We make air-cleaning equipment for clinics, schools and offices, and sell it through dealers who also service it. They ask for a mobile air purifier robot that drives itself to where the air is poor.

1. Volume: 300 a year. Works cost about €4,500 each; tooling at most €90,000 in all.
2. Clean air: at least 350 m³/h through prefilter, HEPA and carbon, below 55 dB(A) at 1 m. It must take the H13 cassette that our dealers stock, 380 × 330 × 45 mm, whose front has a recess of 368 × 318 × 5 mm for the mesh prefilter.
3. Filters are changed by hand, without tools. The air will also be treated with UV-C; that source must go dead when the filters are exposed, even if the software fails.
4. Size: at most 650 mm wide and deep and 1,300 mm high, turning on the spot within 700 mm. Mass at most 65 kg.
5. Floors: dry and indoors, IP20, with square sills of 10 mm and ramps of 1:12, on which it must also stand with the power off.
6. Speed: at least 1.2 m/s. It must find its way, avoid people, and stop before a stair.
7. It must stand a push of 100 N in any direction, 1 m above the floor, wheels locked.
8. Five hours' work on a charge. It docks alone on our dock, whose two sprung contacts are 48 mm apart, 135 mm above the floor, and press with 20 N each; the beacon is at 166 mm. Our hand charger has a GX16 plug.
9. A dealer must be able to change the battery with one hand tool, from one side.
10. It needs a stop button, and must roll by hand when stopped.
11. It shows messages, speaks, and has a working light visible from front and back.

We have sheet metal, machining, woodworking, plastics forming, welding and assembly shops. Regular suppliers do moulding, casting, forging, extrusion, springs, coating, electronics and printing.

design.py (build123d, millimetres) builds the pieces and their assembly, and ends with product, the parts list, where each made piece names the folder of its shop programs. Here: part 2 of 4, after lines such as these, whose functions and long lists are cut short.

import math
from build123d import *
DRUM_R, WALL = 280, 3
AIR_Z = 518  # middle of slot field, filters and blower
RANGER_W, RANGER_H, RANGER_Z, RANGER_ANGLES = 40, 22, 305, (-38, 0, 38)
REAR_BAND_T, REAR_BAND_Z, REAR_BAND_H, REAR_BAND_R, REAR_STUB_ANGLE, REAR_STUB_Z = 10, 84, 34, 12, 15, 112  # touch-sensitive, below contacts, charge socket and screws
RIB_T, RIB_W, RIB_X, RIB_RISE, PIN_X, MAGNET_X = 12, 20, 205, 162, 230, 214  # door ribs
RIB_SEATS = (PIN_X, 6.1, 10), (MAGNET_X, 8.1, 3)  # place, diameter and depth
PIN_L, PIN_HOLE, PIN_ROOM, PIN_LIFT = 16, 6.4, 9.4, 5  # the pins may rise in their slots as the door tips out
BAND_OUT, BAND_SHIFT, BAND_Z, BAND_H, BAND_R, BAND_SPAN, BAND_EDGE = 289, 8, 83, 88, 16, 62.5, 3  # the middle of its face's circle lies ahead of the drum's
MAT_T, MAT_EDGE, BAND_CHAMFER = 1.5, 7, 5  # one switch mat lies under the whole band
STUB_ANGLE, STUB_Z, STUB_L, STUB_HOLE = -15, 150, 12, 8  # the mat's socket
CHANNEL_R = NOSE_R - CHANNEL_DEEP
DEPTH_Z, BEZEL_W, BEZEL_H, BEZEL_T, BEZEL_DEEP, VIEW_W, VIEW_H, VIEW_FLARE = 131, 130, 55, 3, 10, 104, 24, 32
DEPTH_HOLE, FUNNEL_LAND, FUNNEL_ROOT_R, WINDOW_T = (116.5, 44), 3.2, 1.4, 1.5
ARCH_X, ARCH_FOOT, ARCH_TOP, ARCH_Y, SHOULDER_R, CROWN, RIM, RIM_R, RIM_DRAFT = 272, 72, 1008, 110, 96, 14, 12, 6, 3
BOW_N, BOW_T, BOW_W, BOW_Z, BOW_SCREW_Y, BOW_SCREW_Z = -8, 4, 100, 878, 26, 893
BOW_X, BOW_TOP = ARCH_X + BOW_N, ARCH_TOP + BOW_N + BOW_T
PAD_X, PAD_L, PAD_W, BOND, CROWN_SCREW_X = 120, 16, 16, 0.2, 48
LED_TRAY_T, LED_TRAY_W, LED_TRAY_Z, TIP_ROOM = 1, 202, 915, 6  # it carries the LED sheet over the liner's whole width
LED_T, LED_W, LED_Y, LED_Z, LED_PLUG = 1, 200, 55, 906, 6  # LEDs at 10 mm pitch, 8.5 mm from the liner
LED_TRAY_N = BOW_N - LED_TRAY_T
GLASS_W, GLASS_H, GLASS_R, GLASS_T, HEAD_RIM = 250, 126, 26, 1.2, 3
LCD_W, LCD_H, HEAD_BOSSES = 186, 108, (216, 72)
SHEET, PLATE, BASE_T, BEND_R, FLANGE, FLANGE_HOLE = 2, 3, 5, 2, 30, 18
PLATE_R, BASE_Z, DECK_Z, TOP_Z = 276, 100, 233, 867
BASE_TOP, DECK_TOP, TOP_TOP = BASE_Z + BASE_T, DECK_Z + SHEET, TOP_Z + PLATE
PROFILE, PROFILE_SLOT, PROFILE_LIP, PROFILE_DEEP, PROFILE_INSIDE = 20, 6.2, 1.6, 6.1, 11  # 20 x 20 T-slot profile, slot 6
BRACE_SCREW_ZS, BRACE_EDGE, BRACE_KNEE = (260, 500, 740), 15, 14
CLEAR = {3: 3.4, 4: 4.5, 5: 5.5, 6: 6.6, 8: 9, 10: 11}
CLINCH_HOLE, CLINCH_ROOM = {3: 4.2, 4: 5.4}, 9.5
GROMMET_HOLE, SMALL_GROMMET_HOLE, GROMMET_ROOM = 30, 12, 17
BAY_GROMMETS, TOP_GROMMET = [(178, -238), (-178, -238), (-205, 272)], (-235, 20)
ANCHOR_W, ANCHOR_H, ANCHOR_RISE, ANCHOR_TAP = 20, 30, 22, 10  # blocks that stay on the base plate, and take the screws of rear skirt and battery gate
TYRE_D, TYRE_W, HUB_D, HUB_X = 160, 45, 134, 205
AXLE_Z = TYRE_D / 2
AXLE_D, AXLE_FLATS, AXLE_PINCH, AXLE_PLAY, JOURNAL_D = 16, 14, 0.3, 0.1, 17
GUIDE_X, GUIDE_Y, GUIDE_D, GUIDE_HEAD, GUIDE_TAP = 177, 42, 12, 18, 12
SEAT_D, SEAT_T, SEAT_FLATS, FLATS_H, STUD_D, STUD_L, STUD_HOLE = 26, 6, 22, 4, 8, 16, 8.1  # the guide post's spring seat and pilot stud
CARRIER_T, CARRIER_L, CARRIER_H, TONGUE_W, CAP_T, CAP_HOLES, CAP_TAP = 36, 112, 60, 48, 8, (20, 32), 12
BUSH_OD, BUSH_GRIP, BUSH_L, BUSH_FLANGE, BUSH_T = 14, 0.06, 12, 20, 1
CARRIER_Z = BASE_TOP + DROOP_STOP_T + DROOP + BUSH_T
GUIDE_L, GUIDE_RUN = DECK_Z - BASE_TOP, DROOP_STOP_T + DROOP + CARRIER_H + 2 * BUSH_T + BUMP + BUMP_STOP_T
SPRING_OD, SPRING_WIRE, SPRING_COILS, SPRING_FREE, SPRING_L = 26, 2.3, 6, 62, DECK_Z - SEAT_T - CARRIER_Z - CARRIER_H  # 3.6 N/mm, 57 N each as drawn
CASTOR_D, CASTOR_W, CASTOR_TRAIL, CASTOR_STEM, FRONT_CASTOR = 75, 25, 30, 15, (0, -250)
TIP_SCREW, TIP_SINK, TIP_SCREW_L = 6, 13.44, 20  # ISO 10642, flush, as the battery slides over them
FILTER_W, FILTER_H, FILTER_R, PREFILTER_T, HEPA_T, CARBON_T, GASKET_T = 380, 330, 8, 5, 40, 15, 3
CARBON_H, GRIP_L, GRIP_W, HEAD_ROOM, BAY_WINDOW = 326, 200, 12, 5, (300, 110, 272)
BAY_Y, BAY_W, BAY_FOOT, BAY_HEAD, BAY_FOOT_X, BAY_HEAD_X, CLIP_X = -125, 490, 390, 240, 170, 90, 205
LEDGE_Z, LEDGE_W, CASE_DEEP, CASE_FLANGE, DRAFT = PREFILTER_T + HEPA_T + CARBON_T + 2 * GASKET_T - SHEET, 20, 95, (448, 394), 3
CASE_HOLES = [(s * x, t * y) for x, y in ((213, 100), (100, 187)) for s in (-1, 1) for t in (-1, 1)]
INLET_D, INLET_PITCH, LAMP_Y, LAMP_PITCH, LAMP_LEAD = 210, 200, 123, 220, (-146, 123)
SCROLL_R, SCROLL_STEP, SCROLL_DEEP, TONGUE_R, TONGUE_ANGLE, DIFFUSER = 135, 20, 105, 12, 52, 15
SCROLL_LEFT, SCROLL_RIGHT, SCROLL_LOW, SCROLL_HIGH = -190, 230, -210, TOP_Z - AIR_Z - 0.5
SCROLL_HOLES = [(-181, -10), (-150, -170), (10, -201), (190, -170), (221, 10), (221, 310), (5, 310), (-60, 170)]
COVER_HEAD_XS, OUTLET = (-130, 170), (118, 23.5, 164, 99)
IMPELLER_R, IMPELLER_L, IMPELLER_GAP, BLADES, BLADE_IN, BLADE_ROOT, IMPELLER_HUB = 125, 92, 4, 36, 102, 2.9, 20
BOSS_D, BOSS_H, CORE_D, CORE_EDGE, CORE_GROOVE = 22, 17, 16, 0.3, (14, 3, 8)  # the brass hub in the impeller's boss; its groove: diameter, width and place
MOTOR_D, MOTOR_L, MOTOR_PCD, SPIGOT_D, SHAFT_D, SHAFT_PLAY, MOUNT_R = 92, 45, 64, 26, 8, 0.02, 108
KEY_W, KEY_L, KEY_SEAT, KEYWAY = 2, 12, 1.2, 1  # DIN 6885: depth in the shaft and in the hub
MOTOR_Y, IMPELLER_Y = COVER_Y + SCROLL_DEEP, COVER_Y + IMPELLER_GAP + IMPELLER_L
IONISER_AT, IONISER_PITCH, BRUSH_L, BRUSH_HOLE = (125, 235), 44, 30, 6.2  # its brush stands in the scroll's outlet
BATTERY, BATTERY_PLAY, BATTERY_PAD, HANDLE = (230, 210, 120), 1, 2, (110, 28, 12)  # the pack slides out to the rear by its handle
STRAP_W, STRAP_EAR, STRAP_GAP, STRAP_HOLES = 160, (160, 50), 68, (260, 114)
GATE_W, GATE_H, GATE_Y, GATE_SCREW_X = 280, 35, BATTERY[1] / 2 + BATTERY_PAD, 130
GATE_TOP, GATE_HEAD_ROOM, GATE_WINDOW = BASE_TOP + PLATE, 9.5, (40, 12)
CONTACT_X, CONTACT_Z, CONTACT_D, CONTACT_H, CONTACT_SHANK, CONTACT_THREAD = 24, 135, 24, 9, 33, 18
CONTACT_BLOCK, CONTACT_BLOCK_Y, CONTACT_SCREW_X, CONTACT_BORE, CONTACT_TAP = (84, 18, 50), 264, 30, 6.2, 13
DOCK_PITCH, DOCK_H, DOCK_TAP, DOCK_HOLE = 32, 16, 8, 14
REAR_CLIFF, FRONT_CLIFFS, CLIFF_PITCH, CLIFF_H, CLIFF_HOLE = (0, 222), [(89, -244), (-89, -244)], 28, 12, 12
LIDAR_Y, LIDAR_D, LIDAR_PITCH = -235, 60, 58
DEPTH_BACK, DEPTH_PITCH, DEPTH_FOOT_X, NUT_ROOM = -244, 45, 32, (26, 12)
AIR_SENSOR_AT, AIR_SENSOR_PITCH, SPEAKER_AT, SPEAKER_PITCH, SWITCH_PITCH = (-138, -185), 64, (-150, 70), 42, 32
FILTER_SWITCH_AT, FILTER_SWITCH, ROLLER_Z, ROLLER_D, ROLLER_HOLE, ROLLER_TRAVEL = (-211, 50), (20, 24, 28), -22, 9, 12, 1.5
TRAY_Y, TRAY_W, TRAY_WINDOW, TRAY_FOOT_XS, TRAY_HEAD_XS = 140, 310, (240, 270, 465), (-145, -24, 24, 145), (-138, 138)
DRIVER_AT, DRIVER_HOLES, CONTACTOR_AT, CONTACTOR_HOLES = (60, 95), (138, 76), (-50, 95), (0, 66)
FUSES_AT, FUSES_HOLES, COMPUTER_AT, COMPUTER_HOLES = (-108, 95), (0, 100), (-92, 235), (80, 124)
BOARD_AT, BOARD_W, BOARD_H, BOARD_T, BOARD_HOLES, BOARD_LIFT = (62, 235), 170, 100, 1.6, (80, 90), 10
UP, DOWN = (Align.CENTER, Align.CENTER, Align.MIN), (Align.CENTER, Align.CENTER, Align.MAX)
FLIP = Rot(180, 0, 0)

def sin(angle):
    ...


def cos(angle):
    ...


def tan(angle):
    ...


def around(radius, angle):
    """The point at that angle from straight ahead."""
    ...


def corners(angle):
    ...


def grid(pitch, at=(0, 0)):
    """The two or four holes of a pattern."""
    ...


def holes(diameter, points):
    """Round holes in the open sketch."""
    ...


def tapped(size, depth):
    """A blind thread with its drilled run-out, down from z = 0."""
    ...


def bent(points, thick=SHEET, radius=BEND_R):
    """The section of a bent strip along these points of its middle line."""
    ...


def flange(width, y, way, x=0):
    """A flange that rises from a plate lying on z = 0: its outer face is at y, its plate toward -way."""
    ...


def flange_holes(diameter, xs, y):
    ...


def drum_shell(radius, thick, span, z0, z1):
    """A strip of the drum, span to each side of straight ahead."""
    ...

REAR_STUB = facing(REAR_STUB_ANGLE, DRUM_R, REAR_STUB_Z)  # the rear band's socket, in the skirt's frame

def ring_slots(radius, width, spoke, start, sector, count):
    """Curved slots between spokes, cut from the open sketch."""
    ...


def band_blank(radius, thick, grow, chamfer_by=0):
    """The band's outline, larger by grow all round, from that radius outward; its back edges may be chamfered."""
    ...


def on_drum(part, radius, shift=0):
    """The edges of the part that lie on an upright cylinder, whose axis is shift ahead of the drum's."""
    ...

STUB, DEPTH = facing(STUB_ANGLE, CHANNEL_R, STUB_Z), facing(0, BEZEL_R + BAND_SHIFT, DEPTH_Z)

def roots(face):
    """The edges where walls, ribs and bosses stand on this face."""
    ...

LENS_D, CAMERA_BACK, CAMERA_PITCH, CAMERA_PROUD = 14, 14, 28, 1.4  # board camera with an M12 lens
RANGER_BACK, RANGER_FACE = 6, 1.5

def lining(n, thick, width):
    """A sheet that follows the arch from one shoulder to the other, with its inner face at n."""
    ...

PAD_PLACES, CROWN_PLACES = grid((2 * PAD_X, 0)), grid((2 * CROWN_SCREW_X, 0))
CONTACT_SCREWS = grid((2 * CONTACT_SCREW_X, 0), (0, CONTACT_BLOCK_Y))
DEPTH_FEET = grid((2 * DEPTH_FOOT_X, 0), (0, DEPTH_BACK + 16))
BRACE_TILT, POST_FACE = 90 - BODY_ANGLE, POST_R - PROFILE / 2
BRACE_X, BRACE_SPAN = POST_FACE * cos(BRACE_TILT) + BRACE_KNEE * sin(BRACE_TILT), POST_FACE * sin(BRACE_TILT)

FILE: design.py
BRACE_HOLES = [Location((s * BRACE_SPAN, z - BRACE_SCREW_ZS[1], BRACE_KNEE * sin(BRACE_TILT)), (0, -s * BRACE_TILT, 0)) for s in (-1, 1) for z in BRACE_SCREW_ZS]


def make_side_brace():  # a shear panel from the front to the rear body post; its flanges lie on their inner faces
    knee, reach = BRACE_SPAN - BRACE_KNEE * cos(BRACE_TILT) - SHEET / 2 * tan(BRACE_TILT / 2), BRACE_KNEE + PROFILE / 2
    tip = knee + reach * cos(BRACE_TILT), SHEET / 2 + reach * sin(BRACE_TILT)
    section = bent([(-tip[0], tip[1]), (-knee, SHEET / 2), (knee, SHEET / 2), tip])
    with BuildPart() as brace:
        with BuildSketch(Plane.XZ):
            add(section)
        extrude(amount=(BRACE_SCREW_ZS[-1] - BRACE_SCREW_ZS[0]) / 2 + BRACE_EDGE, both=True)
        with Locations(*BRACE_HOLES):
            Cylinder(CLEAR[4] / 2, 4 * SHEET, mode=Mode.SUBTRACT)
    return brace.part


GUIDE_PLAY, LEAD_IN = 0.05, 0.5


def make_guide_post():
    thread = tapped(6, GUIDE_TAP)
    with BuildPart() as guide:
        Cylinder(STUD_D / 2, STUD_L, align=DOWN)  # M8; its plain shank pilots the post, and its nut draws the spring down
        Cylinder((GUIDE_D - GUIDE_PLAY) / 2, GUIDE_RUN, align=UP)
        with Locations((0, 0, GUIDE_RUN)):
            Cylinder(GUIDE_HEAD / 2, GUIDE_L - GUIDE_RUN, align=UP)  # guides the spring; its shoulder carries the bump stop
        with Locations((0, 0, GUIDE_L)):
            Cylinder(SEAT_D / 2, SEAT_T, align=DOWN)
        rims = guide.edges().filter_by(GeomType.CIRCLE).group_by(Axis.Z)
        chamfer(rims[0], 2 * LEAD_IN)
        chamfer([rims[1].sort_by(SortBy.RADIUS)[-1], *rims[-1]], LEAD_IN)
        with Locations(*[(s * (SEAT_FLATS + SEAT_D) / 2, 0, GUIDE_L) for s in (-1, 1)]):
            Box(SEAT_D, SEAT_D, FLATS_H, align=DOWN, mode=Mode.SUBTRACT)  # spanner flats
        with Locations((0, 0, GUIDE_L)):
            add(thread, mode=Mode.SUBTRACT)
    return guide.part


CARRIER_LOW, CARRIER_BAR = AXLE_PINCH - AXLE_FLATS / 2, CARRIER_Z - AXLE_Z


def make_wheel_carrier():
    thread = tapped(5, CAP_TAP)
    with BuildPart() as carrier:
        with Locations((0, 0, CARRIER_BAR)):
            Box(CARRIER_T, CARRIER_L, CARRIER_H, align=UP)
            Box(CARRIER_T, TONGUE_W, CARRIER_BAR - CARRIER_LOW, align=DOWN)
        Box(CARRIER_T, AXLE_D + AXLE_PLAY, AXLE_FLATS, mode=Mode.SUBTRACT)  # the axle's flat bears on the floor of this slot
        with Locations(*grid((0, 2 * GUIDE_Y))):
            Hole(BUSH_OD / 2)
        chamfer(carrier.edges().filter_by(GeomType.CIRCLE), LEAD_IN)
        with Locations(*[Pos(x, y, CARRIER_LOW) * FLIP for x, y in grid(CAP_HOLES)]):
            add(thread, mode=Mode.SUBTRACT)
    return carrier.part


def make_axle_cap():
    with BuildPart() as cap:
        with BuildSketch():
            RectangleRounded(CARRIER_T, TONGUE_W, 3)
            holes(CLEAR[5], grid(CAP_HOLES))
        extrude(amount=CAP_T)
    return cap.part


def ring(outer, inner, height, z=0):
    with BuildPart() as part:
        with BuildSketch(Plane.XY.offset(z)):
            Circle(outer / 2)
            Circle(inner / 2, mode=Mode.SUBTRACT)
        extrude(amount=height)
    return part.part


def make_spring():
    return ring(SPRING_OD, SPRING_OD - 2 * SPRING_WIRE, SPRING_L)


def make_battery_strap():  # a tunnel that is open to the rear; its ear stops the pack in front
    x, z = BATTERY[0] / 2 + BATTERY_PLAY + SHEET / 2, BATTERY[2] + BATTERY_PLAY + SHEET / 2
    y, toe = -(BATTERY[1] + SHEET) / 2, STRAP_HOLES[0] / 2 + 9
    hat = bent([(-toe, SHEET / 2), (-x, SHEET / 2), (-x, z), (x, z), (x, SHEET / 2), (toe, SHEET / 2)])
    ear = bent([(y, z - STRAP_EAR[1]), (y, z), (0, z)])
    with BuildPart() as strap:
        for plane, section, width in ((Plane.XZ, hat, STRAP_W), (Plane.YZ, ear, STRAP_EAR[0])):
            with BuildSketch(plane):
                add(section)
            extrude(amount=width / 2, both=True)
        Box(3 * toe, STRAP_GAP, 12, align=UP, mode=Mode.SUBTRACT)  # the motors' leads pass between its feet
        with Locations(*grid(STRAP_HOLES)):
            Hole(CLINCH_HOLE[4] / 2)
    return strap.part


def make_battery_gate():  # shuts the tunnel; contacts, dock receiver and rear cliff sensor ride on its tail, and come away with it
    upright, knee = GATE_Y + PLATE / 2, 3 * PLATE
    section = bent([(upright, GATE_H), (upright, PLATE / 2), (CONTACT_BLOCK_Y + CONTACT_BLOCK[1] / 2, PLATE / 2)], PLATE, PLATE)
    with BuildPart() as gate:
        with BuildSketch(Plane.YZ):
            add(section)
        extrude(amount=CONTACT_BLOCK[0] / 2, both=True)
        with BuildSketch(Plane.XZ.offset(-GATE_Y)):
            with Locations((0, (GATE_H + knee) / 2)):
                RectangleRounded(GATE_W, GATE_H - knee, 4)
            holes(CLEAR[4], grid((2 * GATE_SCREW_X, 0), (0, ANCHOR_RISE)))
        extrude(amount=-PLATE)
        for diameter, points in ((CLEAR[4], CONTACT_SCREWS), (CLIFF_HOLE, [REAR_CLIFF]), (3, grid((CLIFF_PITCH, 0), REAR_CLIFF))):  # the last are M3
            with Locations(*points):
                Hole(diameter / 2)
    return gate.part


def make_battery_pad():  # drawn unsqueezed
    with BuildPart() as pad:
        Box(BATTERY[0] - 50, 20, 1.5 * BATTERY_PAD, align=UP)
    return pad.part


def make_camera_bracket():
    rise = DEPTH_Z - BASE_TOP
    section = bent([(SHEET / 2, rise + 13), (SHEET / 2, SHEET / 2), (24, SHEET / 2)])
    with BuildPart() as bracket:
        with BuildSketch(Plane.YZ):
            add(section)
        extrude(amount=DEPTH_FOOT_X + 8, both=True)
        with BuildSketch(Plane.XZ):
            with Locations(*grid((DEPTH_PITCH, 0), (0, rise))):
                Circle(CLEAR[3] / 2)
            with Locations((0, rise)):
                SlotOverall(20, 12)  # USB plug
        extrude(amount=-SHEET, mode=Mode.SUBTRACT)
        Box(NUT_ROOM[0], 60, NUT_ROOM[1], align=UP, mode=Mode.SUBTRACT)  # it straddles the front castor's nut
        with Locations(*[(x, y - DEPTH_BACK) for x, y in DEPTH_FEET]):
            Hole(CLEAR[4] / 2)
    return bracket.part


def make_contact_block():
    thread, small_thread = tapped(4, CONTACT_TAP), tapped(3, DOCK_TAP)
    with BuildPart() as block:
        Box(*CONTACT_BLOCK, align=UP)
        with Locations(*[Location((s * CONTACT_X, 0, CONTACT_Z - GATE_TOP), (90, 0, 0)) for s in (-1, 1)]):
            Hole(CONTACT_BORE / 2)
        with Locations(*[Pos(s * CONTACT_SCREW_X, 0) * FLIP for s in (-1, 1)]):
            add(thread, mode=Mode.SUBTRACT)
        with Locations(*[(s * DOCK_PITCH / 2, 0, CONTACT_BLOCK[2]) for s in (-1, 1)]):
            add(small_thread, mode=Mode.SUBTRACT)
    return block.part


def make_charging_contact():
    with BuildPart() as contact:
        Cylinder(CONTACT_D / 2, CONTACT_H, align=UP)
        chamfer(contact.edges().sort_by(Axis.Z)[-1], 1)
        Cylinder(6 / 2, CONTACT_SHANK, align=DOWN)  # M6
        chamfer(contact.edges().sort_by(Axis.Z)[0], 0.7)
    return contact.part


# ---------------------------------------------------------------- air path; z looks ahead from the blower's axis

DOOR_PINS = grid((2 * PIN_X, 2 * RIB_RISE))
SWITCH_AT, FILTER_SWITCH_HOLES = (-PIN_X - 1, RIB_RISE), grid((0, SWITCH_PITCH), FILTER_SWITCH_AT)
ROLLER_WAY = Location((-FILTER_W / 2, FILTER_SWITCH_AT[1], ROLLER_Z), (0, -90, 0))  # from the HEPA cassette's side outward
CLIP_HOLES, LAMP_HOLES = grid((2 * CLIP_X, 0)), grid((LAMP_PITCH, 0), (0, LAMP_Y))
FLOOR_HOLES = grid((INLET_PITCH, INLET_PITCH)) + LAMP_HOLES


def make_bay_frame():
    low, high = DECK_TOP - AIR_Z, TOP_Z - AIR_Z
    flanges = [flange(BAY_FOOT, low, -1), flange(BAY_HEAD, high, 1)]
    with BuildPart() as frame:
        with BuildSketch():
            with Locations((0, (low + high) / 2)):
                RectangleRounded(BAY_W, high - low - 2 * (SHEET + BEND_R), 4)
            with Locations((0, HEAD_ROOM / 2)):  # room for a cassette that tips as it is pulled
                RectangleRounded(FILTER_W + 1, FILTER_H + 1 + HEAD_ROOM, FILTER_R + 0.5, mode=Mode.SUBTRACT)
            with Locations((0, BAY_WINDOW[2])):
                RectangleRounded(*BAY_WINDOW[:2], 20, mode=Mode.SUBTRACT)
            for x, y in DOOR_PINS:  # the upper pins carry the door and the left one locates it; the others have room
                with Locations((x, y + PIN_LIFT / 2)):
                    RectangleRounded(PIN_HOLE if x < 0 < y else PIN_ROOM, PIN_LIFT + (PIN_HOLE if y > 0 else PIN_ROOM), 3, mode=Mode.SUBTRACT)
            holes(GROMMET_HOLE, BAY_GROMMETS)
            holes(CLINCH_HOLE[4], CASE_HOLES + CLIP_HOLES)
            holes(CLINCH_HOLE[3], grid((0, SWITCH_PITCH), SWITCH_AT) + FILTER_SWITCH_HOLES)
        extrude(amount=SHEET)
        add(flanges)
        flange_holes(CLEAR[4], (-BAY_FOOT_X, BAY_FOOT_X), low)
        flange_holes(CLINCH_HOLE[4], (-BAY_HEAD_X, BAY_HEAD_X), high)
    return frame.part


def make_filter_clip():
    with BuildPart() as clip:
        with BuildSketch():
            with Locations((-8, 0)):
                SlotOverall(36, 16)
            Circle(CLEAR[4] / 2, mode=Mode.SUBTRACT)
        extrude(amount=PLATE)
    return clip.part


def level(part, z, size):
    """The edges of the part at that height whose middles lie within a rectangle of that size about the origin."""
    return part.edges().filter_by(lambda e: abs((e @ 0.5).Z - z) < 0.01 and abs((e @ 0.5).X) < size[0] / 2 and abs((e @ 0.5).Y) < size[1] / 2)


def case_body(grow, plate):
    """The filter case's room (grow = 0) or outside (grow = WALL), on a plate of that size."""
    lean = (LEDGE_Z + grow) * tan(DRAFT)
    width, height = FILTER_W + 1 + 2 * grow, FILTER_H + 1 + 2 * grow
    with BuildPart() as body:
        with BuildSketch(Plane.XY.offset(-LEDGE_Z - grow)):
            RectangleRounded(width, height, FILTER_R + 0.5 + grow)
        extrude(amount=LEDGE_Z, taper=-DRAFT)
        with BuildSketch(Plane.XY.offset(-LEDGE_Z - grow)):
            RectangleRounded(width - 2 * LEDGE_W, height - 2 * LEDGE_W, 12 + grow)
        extrude(amount=LEDGE_Z + WALL - CASE_DEEP, taper=DRAFT)
        with Locations((0, 0, -grow)):
            Box(*plate, 20, align=UP)
        step = (width - LEDGE_W, height - LEDGE_W)
        inner = level(body, -LEDGE_Z - grow, step)
        outer = level(body, -LEDGE_Z - grow, plate) - inner
        fillet(outer + level(body, WALL - CASE_DEEP - grow, plate), 4 + grow)
        fillet(level(body, -LEDGE_Z - grow, step) + level(body, -grow, (width + 4 * lean, height + 4 * lean)), 5 - grow)
    return body.part


def make_filter_case():
    outside, room = case_body(WALL, CASE_FLANGE), case_body(0, [side + 10 for side in CASE_FLANGE])
    with BuildPart() as case:
        add(outside)
        add(room, mode=Mode.SUBTRACT)
        for diameter, points in ((INLET_D + 6, [(0, 0)]), (GROMMET_ROOM, [LAMP_LEAD]), (CLINCH_ROOM, CLIP_HOLES), (CLEAR[4], CASE_HOLES + FLOOR_HOLES),
                                 (CLEAR[3], FILTER_SWITCH_HOLES)):
            with Locations(*points):
                Hole(diameter / 2)
        with Locations(ROLLER_WAY):  # ahead of the gaskets, where the air is still unfiltered
            Cylinder(ROLLER_HOLE / 2, 3 * WALL, align=UP, mode=Mode.SUBTRACT)
    return case.part


def make_scroll_cover():
    high, middle = TOP_Z - AIR_Z, (SCROLL_LEFT + SCROLL_RIGHT) / 2
    head = flange(SCROLL_RIGHT - SCROLL_LEFT, high, 1, middle)
    with BuildPart() as cover:
        with BuildSketch() as plan:
            with Locations((SCROLL_LEFT, SCROLL_LOW)):
                Rectangle(SCROLL_RIGHT - SCROLL_LEFT, high - SHEET - BEND_R - SCROLL_LOW, align=Align.MIN)
            fillet(plan.vertices().group_by(Axis.Y)[0], 6)
            for radius in range(INLET_D // 2 - 4, 25, -10):  # ring guard
                ring_slots(radius, 7.5, 4, 0, 60, 6)
            holes(CLINCH_HOLE[4], SCROLL_HOLES + FLOOR_HOLES)
            holes(SMALL_GROMMET_HOLE, [LAMP_LEAD])
        extrude(amount=SHEET)
        add(head)
        flange_holes(CLINCH_HOLE[4], COVER_HEAD_XS, high)
    return cover.part


def scroll_outline(grow):
    """A four-centre spiral from the tongue round to the upright outlet."""
    c, top = SCROLL_STEP / 2, SCROLL_HIGH + 60
    tongue = Vector(-c, c) + Vector(cos(TONGUE_ANGLE), sin(TONGUE_ANGLE)) * (SCROLL_R + TONGUE_R)
    with BuildSketch() as outline:
        with BuildLine():
            lip = CenterArc(tongue, TONGUE_R - grow, TONGUE_ANGLE + 180, 180 - TONGUE_ANGLE + DIFFUSER)
            CenterArc((-c, c), SCROLL_R + grow, TONGUE_ANGLE, 90 - TONGUE_ANGLE)
            for k, centre in enumerate([(-c, -c), (c, -c), (c, c)], 1):
                last = CenterArc(centre, SCROLL_R + k * SCROLL_STEP + grow, 90 * k, 90)
            Polyline(last @ 1, ((last @ 1).X, top), ((lip @ 1).X - (top - (lip @ 1).Y) * tan(DIFFUSER), top), lip @ 1)
        make_face()
        fillet(outline.vertices().group_by(Axis.Y)[-1], 25)
    return outline.sketch


def scroll_body(grow, plate):
    """The scroll's room (grow = 0) or outside (grow = WALL), on a plate of that size."""
    outline = scroll_outline(grow).face()
    with BuildPart() as body:
        extrude(Pos(0, 0, -grow) * outline, amount=SCROLL_DEEP, dir=(0, 0, -1))
        draft(body.faces().filter_by(Plane.XY, reverse=True), Plane.XY.offset(-grow), -DRAFT)
        fillet(body.faces().sort_by(Axis.Z)[0].edges(), 8 + grow)
        with Locations((0, SCROLL_HIGH / 4, -grow)):
            Box(*plate, 20, align=UP)
        fillet(body.faces().filter_by(Plane.XY).sort_by(Axis.Z)[1].inner_wires()[0].edges(), 5 - grow)
    return body.part


MOUNTS, IONISER_SCREWS = [around(MOUNT_R, a) for a in range(30, 360, 60)], grid((IONISER_PITCH, 0), IONISER_AT)
MOTOR_SCREWS = [around(MOTOR_PCD / 2, a) for a in corners(45)]


def make_scroll():
    outside, room = scroll_body(WALL, (700, 700)), scroll_body(0, (720, 720))
    with BuildPart() as scroll:
        add(outside)
        add(room, mode=Mode.SUBTRACT)
        with Locations((SCROLL_LEFT, SCROLL_LOW, 1)):
            Box(SCROLL_RIGHT - SCROLL_LEFT, SCROLL_HIGH - SCROLL_LOW, 2 * SCROLL_DEEP, align=(Align.MIN, Align.MIN, Align.MAX), mode=Mode.INTERSECT)
        for diameter, points in ((MOTOR_D + 4, [(0, 0)]), (GROMMET_ROOM, [LAMP_LEAD]), (CLINCH_ROOM, LAMP_HOLES[:1]), (CLEAR[4], SCROLL_HOLES + MOUNTS),
                                 (BRUSH_HOLE, [IONISER_AT]), (CLEAR[3], IONISER_SCREWS)):
            with Locations(*points):
                Hole(diameter / 2)
    return scroll.part


def make_motor_plate():  # screwed flat on the scroll's back, which it stiffens and shuts
    with BuildPart() as plate:
        with BuildSketch():
            Circle(MOUNT_R + 10)
            Circle(SPIGOT_D / 2 + 0.15, mode=Mode.SUBTRACT)
            holes(CLEAR[4], MOTOR_SCREWS)
            holes(CLINCH_HOLE[4], MOUNTS)
        extrude(amount=PLATE)
    return plate.part


IMPELLER_RING, IMPELLER_RIM, SHUT_OFF, ROOT_R = 12, IMPELLER_R + 2.6, 3, 1.3


def impeller_r(z):
    """The blades' tips lie on a cone, on which the mould's halves close."""
    return IMPELLER_R - (IMPELLER_L - z) * tan(SHUT_OFF)


def hub_blank():
    """The outside of the impeller's hub; it is knurled on both sides of its groove."""
    diameter, width, z = CORE_GROOVE
    groove = ring(CORE_D + 1, diameter, width, z)
    with BuildPart() as blank:
        Cylinder(CORE_D / 2, IMPELLER_HUB, align=UP)
        add(groove, mode=Mode.SUBTRACT)
    return blank.part


def make_impeller_hub():  # the nut clamps it on the shaft's shoulder, so that no plastic carries the preload
    blank = hub_blank()
    with BuildPart() as hub:
        add(blank)
        Hole(SHAFT_D / 2)
        chamfer(hub.edges().filter_by(GeomType.CIRCLE).filter_by(lambda e: abs(2 * e.radius - SHAFT_D) < 0.01), CORE_EDGE)
        Box(SHAFT_D / 2 + KEYWAY, KEY_W, IMPELLER_HUB, align=(Align.MIN, Align.CENTER, Align.MIN), mode=Mode.SUBTRACT)
    return hub.part


def make_impeller():
    ring_z, rim, hub = IMPELLER_L - IMPELLER_RING, IMPELLER_RIM, hub_blank()
    with BuildPart() as blade:
        with BuildSketch(Plane.XY.offset(WALL / 2)):
            with Locations((BLADE_IN + 9, 17)):
                Circle(19 + BLADE_ROOT / 2)
                Circle(19 - BLADE_ROOT / 2, mode=Mode.SUBTRACT)
                Polygon((0, 0), (-20, -35), (10, -50), (40, -12), align=None, mode=Mode.INTERSECT)
        extrude(amount=IMPELLER_L - WALL / 2, taper=0.55)
    with BuildPart() as rib:
        with BuildSketch(Plane.XY.offset(WALL / 2)):
            with Locations((BOSS_D / 2 - 2, 0)):
                Rectangle(BLADE_IN - 10 - BOSS_D / 2, 2.2, align=(Align.MIN, Align.CENTER))
        extrude(amount=BOSS_H - 2, taper=1)
        split(bisect_by=Plane((BLADE_IN - 12, 0, WALL + 2), z_dir=(sin(9), 0, cos(9))), keep=Keep.BOTTOM)
    with BuildPart() as wheel:
        with BuildSketch(Plane.XZ):
            Polygon((0, 0), (rim + 10, 0), (rim + 10, WALL), (BOSS_D / 2, WALL), (BOSS_D / 2 - 0.3, BOSS_H), (0, BOSS_H), align=None)
        revolve(axis=Axis.Z)
        with PolarLocations(0, BLADES):
            add(blade.part)
        with PolarLocations(0, 6, start_angle=30):
            add(rib.part)
        fillet(roots(wheel.faces().filter_by(Plane.XY).sort_by(Axis.Z)[1]), ROOT_R)
        with BuildSketch(Plane.XZ):
            Polygon((0, 0), (impeller_r(0), 0), (impeller_r(ring_z), ring_z), (rim - 1, ring_z), (rim - 1, IMPELLER_L), (0, IMPELLER_L), align=None)
        revolve(axis=Axis.Z, mode=Mode.INTERSECT)
        with BuildSketch(Plane.XZ):
            Polygon((impeller_r(ring_z), ring_z), (rim - 0.2, ring_z), (rim, IMPELLER_L), (IMPELLER_R, IMPELLER_L), align=None)
        revolve(axis=Axis.Z)
        add(hub, mode=Mode.SUBTRACT)
    return wheel.part


# ---------------------------------------------------------------- controls; z looks to the rear from the tray's foot

UNIT_SCREWS = grid(DRIVER_HOLES, DRIVER_AT) + grid(CONTACTOR_HOLES, CONTACTOR_AT) + grid(FUSES_HOLES, FUSES_AT) + grid(COMPUTER_HOLES, COMPUTER_AT)
BOARD_SCREWS = [(k * BOARD_HOLES[0], s * BOARD_HOLES[1] / 2) for k in (-1, 0, 1) for s in (-1, 1)]
BOARD_POSTS = [(BOARD_AT[0] + x, BOARD_AT[1] + y) for x, y in BOARD_SCREWS]


def make_control_tray():
    high = TOP_Z - DECK_TOP
    flanges = [flange(TRAY_W, 0, -1), flange(TRAY_W, high, 1)]
    with BuildPart() as tray:
        with BuildSketch():
            with Locations((0, high / 2)):
                Rectangle(TRAY_W, high - 2 * (SHEET + BEND_R))
            with Locations((0, TRAY_WINDOW[2])):
                RectangleRounded(*TRAY_WINDOW[:2], 20, mode=Mode.SUBTRACT)
            holes(CLINCH_HOLE[4], UNIT_SCREWS)
            holes(CLINCH_HOLE[3], BOARD_POSTS)
        extrude(amount=SHEET)
        add(flanges)
        flange_holes(CLEAR[4], TRAY_FOOT_XS, 0)
        flange_holes(CLINCH_HOLE[4], TRAY_HEAD_XS, high)
    return tray.part


def make_power_board():
    with BuildPart() as board:
        with BuildSketch():
            Rectangle(BOARD_W, BOARD_H)
            holes(3.2, BOARD_SCREWS)
        extrude(amount=BOARD_T)
    return board.part


# ---------------------------------------------------------------- bought: fasteners and fittings


def hexagon(flats, height, z=0, turn=0):
    with BuildPart() as prism:
        with BuildSketch(Plane.XY.offset(z)):
            RegularPolygon(flats / 2, 6, major_radius=False, rotation=turn)
        extrude(amount=height)
    return prism.part


BUTTON_HEADS = {3: (5.7, 1.65, 2), 4: (7.6, 2.2, 2.5), 5: (9.5, 2.75, 3), 6: (10.5, 3.3, 4), 8: (14, 4.4, 5)}  # ISO 7380: across, high, key


def make_button_screw(size, length):
    across, high, key = BUTTON_HEADS[size]
    socket = hexagon(key, high, 0.4 * high)
    with BuildPart() as screw:
        with BuildSketch(Plane.XZ):
            with BuildLine():
                rim, top = (across / 2, 0.15 * high), (0.62 * key, high)
                Polyline(top, (0, high), (0, -length), (0.4 * size, -length), (size / 2, 0.1 * size - length), (size / 2, 0), (across / 2, 0), rim)
                RadiusArc(top, rim, 0.55 * across)
            make_face()
        revolve(axis=Axis.Z)
        add(socket, mode=Mode.SUBTRACT)
    return screw.part


def make_cap_screw():  # ISO 4762 M5 x 16
    socket = hexagon(4, 3, 2.25)
    with BuildPart() as screw:
        Cylinder(8.5 / 2, 5, align=UP)
        Cylinder(5 / 2, 16, align=DOWN)
        add(socket, mode=Mode.SUBTRACT)
    return screw.part


def make_sunk_screw():  # ISO 10642
    socket = hexagon(4, 3, -3)
    with BuildPart() as screw:
        Cylinder(TIP_SCREW / 2, TIP_SCREW_L, align=DOWN)
        Cone(TIP_SCREW / 2, TIP_SINK / 2, (TIP_SINK - TIP_SCREW) / 2, align=DOWN)
        add(socket, mode=Mode.SUBTRACT)
    return screw.part


def make_tapping_screw(size, length):
    with BuildPart() as screw:
        Cylinder(0.95 * size, 0.83 * size, align=UP)
        fillet(screw.edges().sort_by(Axis.Z)[-1], size / 3)
        with Locations((0, 0, 0.83 * size)), PolarLocations(0, 2, angular_range=180):
            Box(size, size / 5, size, mode=Mode.SUBTRACT)
        Cylinder(size / 2, length - 0.8 * size, align=DOWN)
        with Locations((0, 0, -length)):
            Cone(size / 10, size / 2, 0.8 * size, align=UP)
    return screw.part


def make_thumb_screw():
    with BuildPart() as screw:
        with Locations((0, 0, 6)):
            Cylinder(16 / 2, 3.5, align=UP)
        chamfer(screw.edges().filter_by(GeomType.CIRCLE), 0.4)
        Cylinder(8 / 2, 6, align=UP)
        Cylinder(4 / 2, 12, align=DOWN)
    return screw.part


def make_nut(size, flats, height, collar=0, z=0):
    prism = hexagon(flats, height, z)
    with BuildPart() as nut:
        add(prism)
        if collar:
            Cylinder(collar / 2, 1.5, align=UP)
        Hole(size / 2)
    return nut.part


LOCK_NUTS = {6: (10, 5.2, 1.8), 8: (13, 6.8, 2.4)}  # ISO 7040: across flats, hexagon, insert


def make_lock_nut(size=6):
    flats, height, collar = LOCK_NUTS[size]
    body, insert = make_nut(size, flats, height), ring(flats - 1, size, collar, height)
    with BuildPart() as nut:
        add([body, insert])
    return nut.part


CLINCH_BODIES = {3: (6.3, 1.5), 4: (7.9, 2)}  # across, high


def make_clinch_nut(size):
    across, high = CLINCH_BODIES[size]
    with BuildPart() as nut:
        Cylinder(across / 2, high, align=UP)
        Cylinder(CLINCH_HOLE[size] / 2, 0.9, align=DOWN)
        Hole(size / 2)
    return nut.part


def make_slot_nut():  # for slot 6, which runs along x; the sprung ball bears on the slot's floor and keeps the nut where it is set
    with BuildPart() as nut:
        with BuildSketch(Plane.YZ.offset(-4)):
            Polygon((-5, 0), (-5, -2.1), (-4, -3.1), (4, -3.1), (5, -2.1), (5, 0), (2.9, 0), (2.9, 1.3), (-2.9, 1.3), (-2.9, 0), align=None)
        extrude(amount=12, dir=(1, 0, 0))
        Hole(4 / 2)
        with Locations((5, 0, PROFILE_LIP - PROFILE_DEEP + 1.5)):
            Sphere(1.5)
    return nut.part


STANDOFFS = {3: (5.5, 6), 4: (7, 8)}  # across flats, stud


def make_standoff(size, length):
    flats, stud = STANDOFFS[size]
    prism = hexagon(flats, length, turn=30)
    with BuildPart() as standoff:
        add(prism)
        Cylinder(size / 2, stud, align=DOWN)
        with Locations((0, 0, length)):
            Cylinder(size / 2, stud, align=DOWN, mode=Mode.SUBTRACT)
    return standoff.part


def make_disc(diameter, height, edge):
    with BuildPart() as disc:
        Cylinder(diameter / 2, height, align=UP)
        chamfer(disc.edges().filter_by(GeomType.CIRCLE), edge)
    return disc.part


def make_grommet(hole, bore, thick, across, lip):
    """A quick-fit grommet: a flange, and a cone that is pushed through the hole."""
    with BuildPart() as grommet:
        Cylinder(across / 2, lip, align=UP)
        fillet(grommet.edges().filter_by(GeomType.CIRCLE), 0.4 * lip)
        Cylinder(hole / 2, thick, align=DOWN)
        with Locations((0, 0, -thick)):
            Cone(hole / 2 - 0.5, hole / 2 + lip / 2, 1.5 * lip, align=DOWN)
        Hole(bore / 2)
        fillet(grommet.edges().filter_by(GeomType.CIRCLE).filter_by(lambda e: abs(2 * e.radius - bore) < 0.01), 0.2 * lip)
    return grommet.part


HOLDER_H = 30


def make_cable_holder():
    with BuildPart() as holder:
        Box(20, 20, 2, align=UP)
        Cylinder(5 / 2, HOLDER_H - 4, align=UP)
        with BuildSketch(Plane.XZ):
            with Locations((0, HOLDER_H)):
                Circle(11 / 2)
                Circle(7.2 / 2, mode=Mode.SUBTRACT)
        extrude(amount=3, both=True)
    return holder.part


LUG_T, LUG_L, JAM_NUT_H = 0.8, 21.5, 5.2


def make_ring_terminal():
    with BuildPart() as terminal:
        with BuildSketch():
            Circle(12 / 2)
            Rectangle(4, 12, align=(Align.CENTER, Align.MIN))
            Circle(6.4 / 2, mode=Mode.SUBTRACT)
        extrude(amount=LUG_T)
        with Locations(Location((0, LUG_L, 2.45), (90, 0, 0))):
            Cylinder(4.9 / 2, 10.5, align=UP)
    return terminal.part

def make_guide_bush():
    with BuildPart() as bush:
        Cylinder((BUSH_OD + BUSH_GRIP) / 2, BUSH_L - BUSH_T, align=DOWN)  # oversize for its H7 seat
        chamfer(bush.edges().sort_by(Axis.Z)[0], 0.4)
        Cylinder(BUSH_FLANGE / 2, BUSH_T, align=UP)
        Hole(GUIDE_D / 2)
    return bush.part


# ---------------------------------------------------------------- bought: castors and hub motors

CASTOR_AXLE = (CASTOR_TRAIL, 0, CASTOR_D / 2 - BASE_Z)


def make_castor_head():
    with BuildPart() as head:
        Cylinder(44 / 2, 5, align=DOWN)
        fillet(head.edges().sort_by(Axis.Z)[-1], 2.5)
        Cylinder(12 / 2, 9.9, align=DOWN)  # king pin
        with Locations((0, 0, -7.9)):
            Cylinder(17 / 2, 2, align=DOWN)
        Cylinder(10 / 2, CASTOR_STEM, align=UP)  # M10
        chamfer(head.edges().sort_by(Axis.Z)[-1], 1)
    return head.part


def make_castor_fork():
    top, thick, room, wide = -5.2, 2.5, 29, 31
    with BuildPart() as fork:
        with BuildSketch(Plane.XY.offset(top)):
            Circle(44 / 2)
            Rectangle(wide, room + 2 * thick)
            Circle(12.2 / 2, mode=Mode.SUBTRACT)
        extrude(amount=-thick)
        for side in (-1, 1):
            with BuildSketch(Plane.XZ.offset(side * (room + thick) / 2)):
                Polygon((-wide / 2, top), (-wide / 2, top - thick), (CASTOR_TRAIL - 8.5, CASTOR_AXLE[2] - 6), (CASTOR_TRAIL + 9.5, CASTOR_AXLE[2] + 4), (wide / 2, top), align=None)
                with Locations(CASTOR_AXLE[::2]):
                    Circle(10.5)
            extrude(amount=thick / 2, both=True)
        with Locations(Location(CASTOR_AXLE, (90, 0, 0))):
            Cylinder(6.8, room + 2 * thick + 6.4)
            Cylinder(6.8, room, mode=Mode.SUBTRACT)
            Cylinder(8 / 2, room)
    return fork.part


def make_castor_wheel():
    with BuildPart() as wheel:
        with Locations(Location(CASTOR_AXLE, (90, 0, 0))):
            Cylinder(CASTOR_D / 2, CASTOR_W)
            fillet(wheel.edges().filter_by(GeomType.CIRCLE), 5)
            Cylinder(28, CASTOR_W, mode=Mode.SUBTRACT)
            Cylinder(28, CASTOR_W / 2)
            Cylinder(9, 28.6)
            Hole(8.2 / 2)
    return wheel.part


# The hub motor's z runs outward from the tyre's inner face
AXLE_END, COLLAR, LEAD_BORE = GUIDE_X - CARRIER_T / 2 - 2 - HUB_X, GUIDE_X + CARRIER_T / 2 - HUB_X, 8
BEARING_ZS, BEARING_W, BEARING_D, RACE_D = (1, 32), 10, 35, 22.8  # 6003-2RS
STATOR_D, STACK_Z, STACK_H, TEETH, MAGNET_RING_D, HUB_FACE = 116, 12, 19, 27, 124, 47
BRAKE_D, BRAKE_H, DISC_T = 84, 8.6, 2  # the holding brake, drawn lifted


def make_hub_axle():
    with BuildPart() as axle:
        with BuildSketch(Plane.XY.offset(AXLE_END)):
            Circle(AXLE_D / 2)
            Rectangle(AXLE_D, AXLE_FLATS, mode=Mode.INTERSECT)
        extrude(amount=COLLAR - AXLE_END)
        with Locations((0, 0, COLLAR)):
            Cylinder(22 / 2, BEARING_ZS[0] - COLLAR, align=UP)
        Cylinder(JOURNAL_D / 2, BEARING_ZS[1] + BEARING_W, align=UP)
        with Locations((0, 0, AXLE_END)):
            Cylinder(LEAD_BORE / 2, STACK_Z - AXLE_END, align=UP, mode=Mode.SUBTRACT)
    return axle.part


def make_hub_stator():
    with BuildPart() as stator:
        with BuildSketch(Plane.XY.offset(STACK_Z)):
            Circle(STATOR_D / 2)
            with PolarLocations(STATOR_D / 2 - 8, TEETH):
                Rectangle(12, 6, mode=Mode.SUBTRACT)
            with PolarLocations(26, 6):
                Circle(8, mode=Mode.SUBTRACT)
        extrude(amount=STACK_H)
        with Locations((0, 0, BEARING_ZS[0] + BEARING_W)):
            Cylinder(22 / 2, BEARING_ZS[1] - BEARING_ZS[0] - BEARING_W, align=UP)
        Hole(JOURNAL_D / 2)
    return stator.part


def make_hub_winding():
    heads = [ring(STATOR_D - 3, STATOR_D - 29, 5, z) for z in (STACK_Z - 5, STACK_Z + STACK_H)]
    with BuildPart() as winding:
        add(heads)
        with Locations((0, 0, STACK_Z + STACK_H / 2)), PolarLocations(STATOR_D / 2 - 8, TEETH):
            Box(11, 5, STACK_H)
    return winding.part


def make_hub_shell():
    bore, wall = MAGNET_RING_D / 2, BEARING_ZS[1] + BEARING_W
    with BuildPart() as shell:
        with BuildSketch(Plane.XZ) as section:
            Polygon((0, wall + 1), (15, wall + 1), (15, wall), (BEARING_D / 2, wall), (BEARING_D / 2, BEARING_ZS[1]), (22, BEARING_ZS[1]), (24, wall), (bore, wall),
                    (bore, 0), (HUB_D / 2, 0), (HUB_D / 2, HUB_FACE), (0, HUB_FACE), align=None)
            fillet(section.vertices().group_by(Axis.X)[-1].sort_by(Axis.Y)[-1], 2)
        revolve(axis=Axis.Z)
    return shell.part


def make_hub_cover():
    with BuildPart() as cover:
        Cylinder(MAGNET_RING_D / 2, 4, align=UP)
        Cylinder(22, BEARING_ZS[0] + BEARING_W, align=UP)
        Hole(15)
        with Locations((0, 0, BEARING_ZS[0])):
            Cylinder(BEARING_D / 2, BEARING_W, align=UP, mode=Mode.SUBTRACT)
    return cover.part


def make_tyre():
    with BuildPart() as tyre:
        Cylinder(TYRE_D / 2, TYRE_W, align=UP)
        fillet(tyre.edges().filter_by(GeomType.CIRCLE), 9)
        Hole(HUB_D / 2)
    return tyre.part


# ---------------------------------------------------------------- bought: blower motor, filters, lamp and ioniser

SHOULDER = MOTOR_Y - IMPELLER_Y
MOTOR_SOCKET, ROTOR_D, ROTOR_L = (0, MOTOR_D / 2 - 8, -MOTOR_L - 4), 36, 22


def make_blower_motor():
    with BuildPart() as motor:
        Cylinder(MOTOR_D / 2, MOTOR_L, align=DOWN)
        fillet(motor.edges().filter_by(GeomType.CIRCLE), 4)
        Cylinder(SPIGOT_D / 2, PLATE, align=UP)
        with Locations((0, 0, PLATE)):
            Cylinder(10.1 / 2, MOTOR_L - 3, align=DOWN, mode=Mode.SUBTRACT)
        with Locations(*MOTOR_SCREWS):
            Cylinder(4 / 2, 8, align=DOWN, mode=Mode.SUBTRACT)
        with Locations((0, 0, -MOTOR_L / 2)):
            Cylinder(ROTOR_D / 2 + 0.5, ROTOR_L + 4, mode=Mode.SUBTRACT)
        with Locations(MOTOR_SOCKET):
            Box(16, 12, 8, align=(Align.CENTER, Align.MAX, Align.CENTER))
    return motor.part


def make_impeller_key():
    with BuildPart() as key:
        with BuildSketch(Plane.YZ.offset(SHAFT_D / 2 - KEY_SEAT)):
            with Locations((0, SHOULDER + IMPELLER_HUB / 2)):
                SlotOverall(KEY_L, KEY_W, rotation=90)
        extrude(amount=KEY_W)
    return key.part


def make_blower_shaft():
    key = make_impeller_key()
    with BuildPart() as shaft:
        with Locations((0, 0, SHOULDER)):
            Cylinder(10 / 2, MOTOR_L + SHOULDER - 6.2, align=DOWN)
            Cylinder((SHAFT_D - SHAFT_PLAY) / 2, IMPELLER_HUB - 1, align=UP)
            Cylinder(6 / 2, IMPELLER_HUB + 11, align=UP)  # M6
        with Locations((0, 0, -MOTOR_L / 2)):
            Cylinder(ROTOR_D / 2, ROTOR_L)
        add(key, mode=Mode.SUBTRACT)
    return shaft.part


CASSETTE_RIM, PREFILTER_RIM, TAB_L, TAB_REACH = 6, 10, 30, 20
NEST_W, NEST_H = FILTER_W - 2 * CASSETTE_RIM, FILTER_H - 2 * CASSETTE_RIM  # the prefilter lies in the cassette's front


def make_prefilter():
    width, height = NEST_W - 0.6, NEST_H - 0.6
    with BuildPart() as prefilter:
        with BuildSketch():
            RectangleRounded(width, height, 3)
            with GridLocations((width - PREFILTER_RIM) / 4, (height - PREFILTER_RIM) / 3, 4, 3):
                Rectangle((width - PREFILTER_RIM) / 4 - PREFILTER_RIM, (height - PREFILTER_RIM) / 3 - PREFILTER_RIM, mode=Mode.SUBTRACT)
        extrude(amount=PREFILTER_T)
        with Locations((0, 0, PREFILTER_T / 2)):
            Box(width - PREFILTER_RIM, height - PREFILTER_RIM, 0.4)  # mesh
        with Locations((2 * TAB_L, (height - PREFILTER_RIM) / 2, 0)):
            Box(TAB_L, 1, PREFILTER_T + TAB_REACH, align=UP)  # pull tab
    return prefilter.part


def make_hepa_filter():
    pleats = 72
    fold = [(NEST_W * (k / pleats - 0.5), 2 + k % 2 * (HEPA_T - 10)) for k in range(pleats + 1)]
    with BuildPart() as cassette:
        with BuildSketch():
            RectangleRounded(FILTER_W, FILTER_H, FILTER_R)
            Rectangle(NEST_W - CASSETTE_RIM, NEST_H - CASSETTE_RIM, mode=Mode.SUBTRACT)
        extrude(amount=HEPA_T + PREFILTER_T)
        with Locations((0, 0, HEPA_T)):
            Box(NEST_W, NEST_H, PREFILTER_T, align=UP, mode=Mode.SUBTRACT)
        with BuildSketch(Plane.XZ):
            Polygon(*fold, *[(x, z + 6) for x, z in reversed(fold)], align=None)
        extrude(amount=NEST_H / 2, both=True)
        with Locations((0, (FILTER_H - CASSETTE_RIM) / 2, HEPA_T)):
            Box(TAB_L, 1, PREFILTER_T + TAB_REACH, align=UP)  # pull tab
    return cassette.part


def make_carbon_filter():
    with BuildPart() as cassette:
        with BuildSketch():
            RectangleRounded(FILTER_W, CARBON_H, FILTER_R)
            with GridLocations(25, 25, 14, 12):
                Circle(10, mode=Mode.SUBTRACT)
        extrude(amount=CARBON_T)
        with Locations((0, NEST_H / 2 - TAB_L, CARBON_T)):
            Box(TAB_L, 2 * TAB_REACH, 0.5, align=UP)  # pull tab, folded flat
    return cassette.part


def make_filter_grip():  # drawn unsqueezed; the case squeezes one above and one below the carbon filter by a third, and so holds it upright
    with BuildPart() as grip:
        Box(GRIP_L, 1.5 * GASKET_T, GRIP_W, align=(Align.CENTER, Align.MIN, Align.CENTER))
    return grip.part


def make_filter_gasket(inset, width):  # drawn unsqueezed; the clips squeeze it by a third
    with BuildPart() as gasket:
        with BuildSketch():
            RectangleRounded(FILTER_W - 2 * inset, FILTER_H - 2 * inset, FILTER_R)
            RectangleRounded(FILTER_W - 2 * (inset + width), FILTER_H - 2 * (inset + width), FILTER_R / 2, mode=Mode.SUBTRACT)
        extrude(amount=-1.5 * GASKET_T)
    return gasket.part


EAR, LAMP_L = 2.5, 200


def unit_base(size, pitch, diameter):
    """The plate by which a unit is screwed on."""
    with BuildPart() as base:
        with BuildSketch():
            RectangleRounded(*size, 3)
            holes(diameter, grid(pitch))
        extrude(amount=EAR)
    return base.part


def make_uv_lamp():
    base = unit_base((LAMP_PITCH + 12, 18), (LAMP_PITCH, 0), CLEAR[4])
    with BuildPart() as lamp:
        add(base)
        Box(LAMP_L, 18, 16, align=UP)
        with Locations(Location((0, -9, 10), (90, 0, 0))), GridLocations(24, 0, 8, 1):  # they shine down the chamber that all the air crosses to the inlet
            Cylinder(3, 1.5, align=UP)
    return lamp.part


IONISER_H = 22


def make_ioniser():
    with BuildPart() as ioniser:
        Box(IONISER_PITCH + 12, 24, IONISER_H, align=DOWN)
        fillet(ioniser.edges().filter_by(Axis.Z), 3)
        Cylinder(3, BRUSH_L, align=UP)  # carbon brush on its insulated stem
        with Locations(*grid((IONISER_PITCH, 0))):
            Cylinder(3 / 2, 6, align=DOWN, mode=Mode.SUBTRACT)
    return ioniser.part


# ---------------------------------------------------------------- bought: sensors, display and controls

LIDAR_DROP, LIDAR_H, LIDAR_SOCKET = 34, 24, (0, 32, 15)


def make_lidar_head():
    base = unit_base((LIDAR_PITCH + 12, LIDAR_PITCH + 12), (LIDAR_PITCH, LIDAR_PITCH), CLEAR[3])
    with BuildPart() as lidar:
        add(base)
        Cylinder(LIDAR_D / 2 - 2, LIDAR_H, align=UP)
        with Locations(LIDAR_SOCKET):
            Box(12, 6, 7, align=(Align.CENTER, Align.MAX, Align.CENTER))
    return lidar.part


def make_lidar_dome():
    with BuildPart() as dome:
        Cylinder(LIDAR_D / 2, LIDAR_DROP, align=DOWN)
        fillet(dome.edges().sort_by(Axis.Z)[0], LIDAR_D / 2 - 4)
    return dome.part


def make_depth_camera():
    with BuildPart() as camera:
        with BuildSketch():
            SlotOverall(90, 25)
        extrude(amount=25)
        with Locations(*[(x, 0, 25) for x in (-32, -12, 18, 32)]):
            Cylinder(4, 2, mode=Mode.SUBTRACT)
        with Locations(*grid((DEPTH_PITCH, 0))):
            Cylinder(3 / 2, 5, align=UP, mode=Mode.SUBTRACT)
    return camera.part


CAMERA_SOCKET = (0, 0, -CAMERA_BACK - BOARD_T - 5)


def make_face_camera():
    with BuildPart() as camera:
        with BuildSketch(Plane.XY.offset(-CAMERA_BACK)):
            RectangleRounded(38, 28, 2)
            holes(2.4, grid((CAMERA_PITCH, 0)))
        extrude(amount=-BOARD_T)
        with Locations((0, 0, -CAMERA_BACK)):
            Box(16, 16, CAMERA_BACK / 2, align=UP)
            Cylinder(LENS_D / 2, CAMERA_BACK, align=UP)
        Cone(3, 5.5, 1.5, align=DOWN, mode=Mode.SUBTRACT)
        with Locations(CAMERA_SOCKET):
            Box(10, 5, 5, align=UP)
    return camera.part


RANGER_SOCKET = (RANGER_W / 2 - 3, 0, -12)


def make_ranger():  # a radar, as sound would not pass the closed cover, whose 1.5 mm face is half a wave thick
    with BuildPart() as ranger:
        with BuildSketch(Plane.XY.offset(-RANGER_FACE)):
            SlotOverall(RANGER_W - 6, RANGER_H - 6)
        extrude(amount=-15)
        with Locations((0, 0, RANGER_SOCKET[2])):
            Box(2 * RANGER_SOCKET[0], 9, 6)  # a socket at each end
    return ranger.part


AIR_SENSOR_H = 24


def make_air_sensor():
    base = unit_base((AIR_SENSOR_PITCH + 10, 38), (AIR_SENSOR_PITCH, 0), CLEAR[3])
    with BuildPart() as sensor:
        add(base)
        Box(50, 38, AIR_SENSOR_H - 3, align=UP)
        Box(12, 5, AIR_SENSOR_H, align=UP)
        with Locations(Location((12, -19, 12), (90, 0, 0)), Location((-12, -19, 12), (90, 0, 0))):
            Cylinder(7, 6, mode=Mode.SUBTRACT)
    return sensor.part


SWITCH_H, PLUNGER_TRAVEL, PIN_REACH = 20, 3, PIN_L - RIB_SEATS[0][2] - SHEET


def make_door_switch():  # its contact is shut only while the door's pin holds the sunk plunger in
    base = unit_base((12, SWITCH_PITCH + 8), (0, SWITCH_PITCH), CLEAR[3])
    with BuildPart() as switch:
        add(base)
        Box(12, 26, SWITCH_H, align=UP)
        with Locations((0, PIN_LIFT / 2)):
            Box(9, 12 + PIN_LIFT, PIN_REACH + 1, align=UP, mode=Mode.SUBTRACT)
        Cylinder(5.2 / 2, PIN_REACH + 10, align=UP, mode=Mode.SUBTRACT)
    return switch.part


def make_filter_roller():  # drawn held in 1.5 mm by the cassette, with its overtravel left
    with BuildPart() as roller:
        with Locations(Location((0, 0, ROLLER_D / 2), (90, 0, 0))):
            Cylinder(ROLLER_D / 2, 4)
        with Locations((0, 0, ROLLER_D / 2)):
            Cylinder(7 / 2, 16, align=UP)
    return roller.part


def make_filter_switch():  # its contact is shut only while the HEPA cassette holds the roller in
    base = unit_base((FILTER_SWITCH[0], SWITCH_PITCH + 8), (0, SWITCH_PITCH), CLEAR[3])
    with BuildPart() as switch:
        add(base)
        Box(*FILTER_SWITCH, align=UP)
        with Locations(Location((0, 0, -ROLLER_Z - WALL), (0, -90, 0))):
            Cylinder(7.2 / 2, FILTER_SWITCH[0] / 2, align=UP, mode=Mode.SUBTRACT)
            Cylinder(7.2 / 2, 2 * ROLLER_TRAVEL, mode=Mode.SUBTRACT)
    return switch.part


def make_bump_mat():
    blank = band_blank(CHANNEL_R, MAT_T, -MAT_EDGE)
    with BuildPart() as mat:
        add(blank)
        with BuildSketch(Plane(DEPTH)):
            SlotOverall(*DEPTH_HOLE)
        extrude(amount=-8 * WALL, mode=Mode.SUBTRACT)
        with Locations(STUB * Pos(0, 0, MAT_T / 2)):
            Cylinder(STUB_HOLE / 2 - 1, STUB_L + MAT_T / 2, align=DOWN)
    return mat.part


def make_rear_band():  # foam over a switch strip
    shell = drum_shell(DRUM_R + REAR_BAND_T, REAR_BAND_T, BAND_SPAN, REAR_BAND_Z, REAR_BAND_Z + REAR_BAND_H)
    with BuildPart() as band:
        add(shell)
        fillet(band.edges().filter_by(lambda e: abs(e.length - REAR_BAND_T) < 0.01), REAR_BAND_R)
        fillet(on_drum(band, DRUM_R + REAR_BAND_T), BAND_EDGE)
        with Locations(REAR_STUB * Pos(0, 0, MAT_T / 2)):
            Cylinder(STUB_HOLE / 2 - 1, STUB_L + MAT_T / 2, align=DOWN)
    return band.part


# The charge socket, GX16 with two pins; its flange lies behind the skirt
CIRCULAR_GX_RING = 2  # pins on the circle
CIRCULAR_GX_MID = 0  # pins in the middle, 0 or 1
CIRCULAR_GX_PC = 7.6  # pins' circle
CIRCULAR_GX_PIND = 2  # pin diameter
CIRCULAR_GX_THREAD = 16  # thread, pitch 1 mm
CIRCULAR_GX_FRONT = 11.5  # from the panel's back to the front end
CIRCULAR_GX_FLANGE = 19  # flange diameter
CIRCULAR_GX_FT = 2.5  # flange thickness
CIRCULAR_GX_REAR = 16  # diameter behind the flange
CIRCULAR_GX_BACK = 7.5  # from the panel's back to the insert's end
CIRCULAR_GX_CUP = 4.5  # length of the solder cups
CIRCULAR_GX_L = 23.5  # length overall
CIRCULAR_GX_INSIDE = 13.2  # bore for the plug
CIRCULAR_GX_NUT = 18  # nut across flats
CIRCULAR_GX_NUTT = 2  # nut thickness


def make_circular_gx_shell():
    with BuildPart() as shell:
        with BuildSketch(Plane.XY.offset(-CIRCULAR_GX_BACK)):
            Circle(CIRCULAR_GX_REAR / 2)
        extrude(amount=CIRCULAR_GX_BACK)
        with BuildSketch(Plane.XY.offset(-CIRCULAR_GX_FT)):
            Circle(CIRCULAR_GX_FLANGE / 2)
        extrude(amount=CIRCULAR_GX_FT)
        with BuildSketch():
            Circle(CIRCULAR_GX_THREAD / 2)
        extrude(amount=CIRCULAR_GX_FRONT)
        chamfer(shell.faces().sort_by(Axis.Z)[-1].edges(), 0.4)
        Cylinder(CIRCULAR_GX_INSIDE / 2, 3 * CIRCULAR_GX_L, mode=Mode.SUBTRACT)
        with Locations((0, CIRCULAR_GX_INSIDE / 2, 0)):  # the slot for the plug's key
            Box(2.2, 1.2, CIRCULAR_GX_FRONT + 1, align=(Align.CENTER, Align.CENTER, Align.MIN), mode=Mode.SUBTRACT)
    return shell.part


def make_circular_gx_insert():
    with BuildPart() as insert:
        with Locations((0, 0, -CIRCULAR_GX_BACK)):
            Cylinder(CIRCULAR_GX_INSIDE / 2 - 0.03, CIRCULAR_GX_BACK + 1, align=(Align.CENTER, Align.CENTER, Align.MIN))
        with PolarLocations(CIRCULAR_GX_PC / 2, CIRCULAR_GX_RING, start_angle=90 + 180 / CIRCULAR_GX_RING):
            Cylinder(CIRCULAR_GX_PIND / 2 + 0.03, 3 * CIRCULAR_GX_L, mode=Mode.SUBTRACT)
        if CIRCULAR_GX_MID:
            Cylinder(CIRCULAR_GX_PIND / 2 + 0.03, 3 * CIRCULAR_GX_L, mode=Mode.SUBTRACT)
    return insert.part


def make_circular_gx_pins():
    with BuildPart() as pins:
        with BuildSketch(Plane.XY.offset(-CIRCULAR_GX_BACK - CIRCULAR_GX_CUP)) as ends:
            with PolarLocations(CIRCULAR_GX_PC / 2, CIRCULAR_GX_RING, start_angle=90 + 180 / CIRCULAR_GX_RING):
                Circle(CIRCULAR_GX_PIND / 2)
            if CIRCULAR_GX_MID:
                Circle(CIRCULAR_GX_PIND / 2)
        extrude(amount=CIRCULAR_GX_L - 2)
        chamfer(pins.faces().group_by(Axis.Z)[-1].edges(), 0.2 * CIRCULAR_GX_PIND)
        with BuildSketch(Plane.XY.offset(-CIRCULAR_GX_BACK - CIRCULAR_GX_CUP)):  # hollow ends for the solder
            with PolarLocations(CIRCULAR_GX_PC / 2, CIRCULAR_GX_RING, start_angle=90 + 180 / CIRCULAR_GX_RING):
                Circle(0.32 * CIRCULAR_GX_PIND)
            if CIRCULAR_GX_MID:
                Circle(0.32 * CIRCULAR_GX_PIND)
        extrude(amount=CIRCULAR_GX_CUP - 0.5, mode=Mode.SUBTRACT)
    return pins.part


def make_circular_gx_nut():
    with BuildPart() as nut:
        with BuildSketch(Plane.XY.offset(2)):
            RegularPolygon(CIRCULAR_GX_NUT / 2, 6, major_radius=False)
            Circle(CIRCULAR_GX_THREAD / 2 + 0.04, mode=Mode.SUBTRACT)
        extrude(amount=CIRCULAR_GX_NUTT)
    return nut.part


LINK_X = 5  # a floor sensor has a socket to each side of its middle


def make_cliff_sensor():  # looks through the plate that it is screwed on
    base = unit_base((CLIFF_PITCH + 8, 16), (CLIFF_PITCH, 0), CLEAR[3])
    with BuildPart() as sensor:
        add(base)
        Box(18, 16, CLIFF_H, align=UP)
        Cylinder(4, 2, align=UP, mode=Mode.SUBTRACT)
    return sensor.part


def make_dock_receiver():  # finds the dock's infrared beacon
    base = unit_base((DOCK_PITCH + 8, 16), (DOCK_PITCH, 0), CLEAR[3])
    with BuildPart() as receiver:
        add(base)
        Box(22, 16, DOCK_H, align=UP)
        with Locations(Location((0, 0, DOCK_H / 2), (-90, 0, 0))):
            Cylinder(DOCK_HOLE / 2 - 1, DRUM_R - CONTACT_BLOCK_Y - 1, align=UP)
    return receiver.part


def make_face_glass():
    with BuildPart() as glass:
        with BuildSketch():
            RectangleRounded(GLASS_W, GLASS_H, GLASS_R)
        extrude(amount=-GLASS_T)
    return glass.part


DISPLAY_SOCKET = (0, -30, -12)


def make_display():
    with BuildPart() as display:
        with Locations((0, 0, -GLASS_T)):
            Box(LCD_W, LCD_H, 5, align=DOWN)
            Box(100, -2 * DISPLAY_SOCKET[1], 15, align=DOWN)
    return display.part


LED_X = ARCH_X + LED_TRAY_N - (LED_T + LED_PLUG) / 2  # its two sockets


def make_led_sheet():
    sheet = lining(LED_TRAY_N - LED_T, LED_T, LED_W)
    with BuildPart() as leds:
        add(sheet)
        with Locations(*[(x, y, BOW_TOP) for x, y in CROWN_PLACES]):
            Hole(TIP_ROOM / 2)
        with Locations(*[(x, y, BOW_TOP) for x, y in PAD_PLACES]):
            Box(PAD_L + 1, PAD_W + 1, 4 * BOW_T, align=DOWN, mode=Mode.SUBTRACT)
        with Locations(*[(x, y, LED_Z) for x, y in grid((0, 2 * LED_Y), (-LED_X, 0))]):
            Box(LED_PLUG, 10, LED_TRAY_Z + 3 - LED_Z, align=UP)
    return leds.part


SPEAKER_T, SPEAKER_TAGS = 0.8, (0, -22, -19)


def make_speaker():
    with BuildPart() as speaker:
        with BuildSketch():
            RectangleRounded(52, 52, 5)
            holes(CLEAR[3], grid((SPEAKER_PITCH, SPEAKER_PITCH)))
        extrude(amount=SPEAKER_T)
        Cone(22, 23.4, 18, align=DOWN)
        Cylinder(40 / 2, 32, align=DOWN)
        with Locations((0, 0, SPEAKER_T)):
            Cone(8, 22, 15, align=DOWN, mode=Mode.SUBTRACT)
        with Locations(SPEAKER_TAGS):
            Box(10, 2, 2, align=(Align.CENTER, Align.CENTER, Align.MIN))
    return speaker.part


STOP_DEEP, STOP_TRAVEL, POWER_DEEP, POWER_TRAVEL = 47, 5, 37, 3
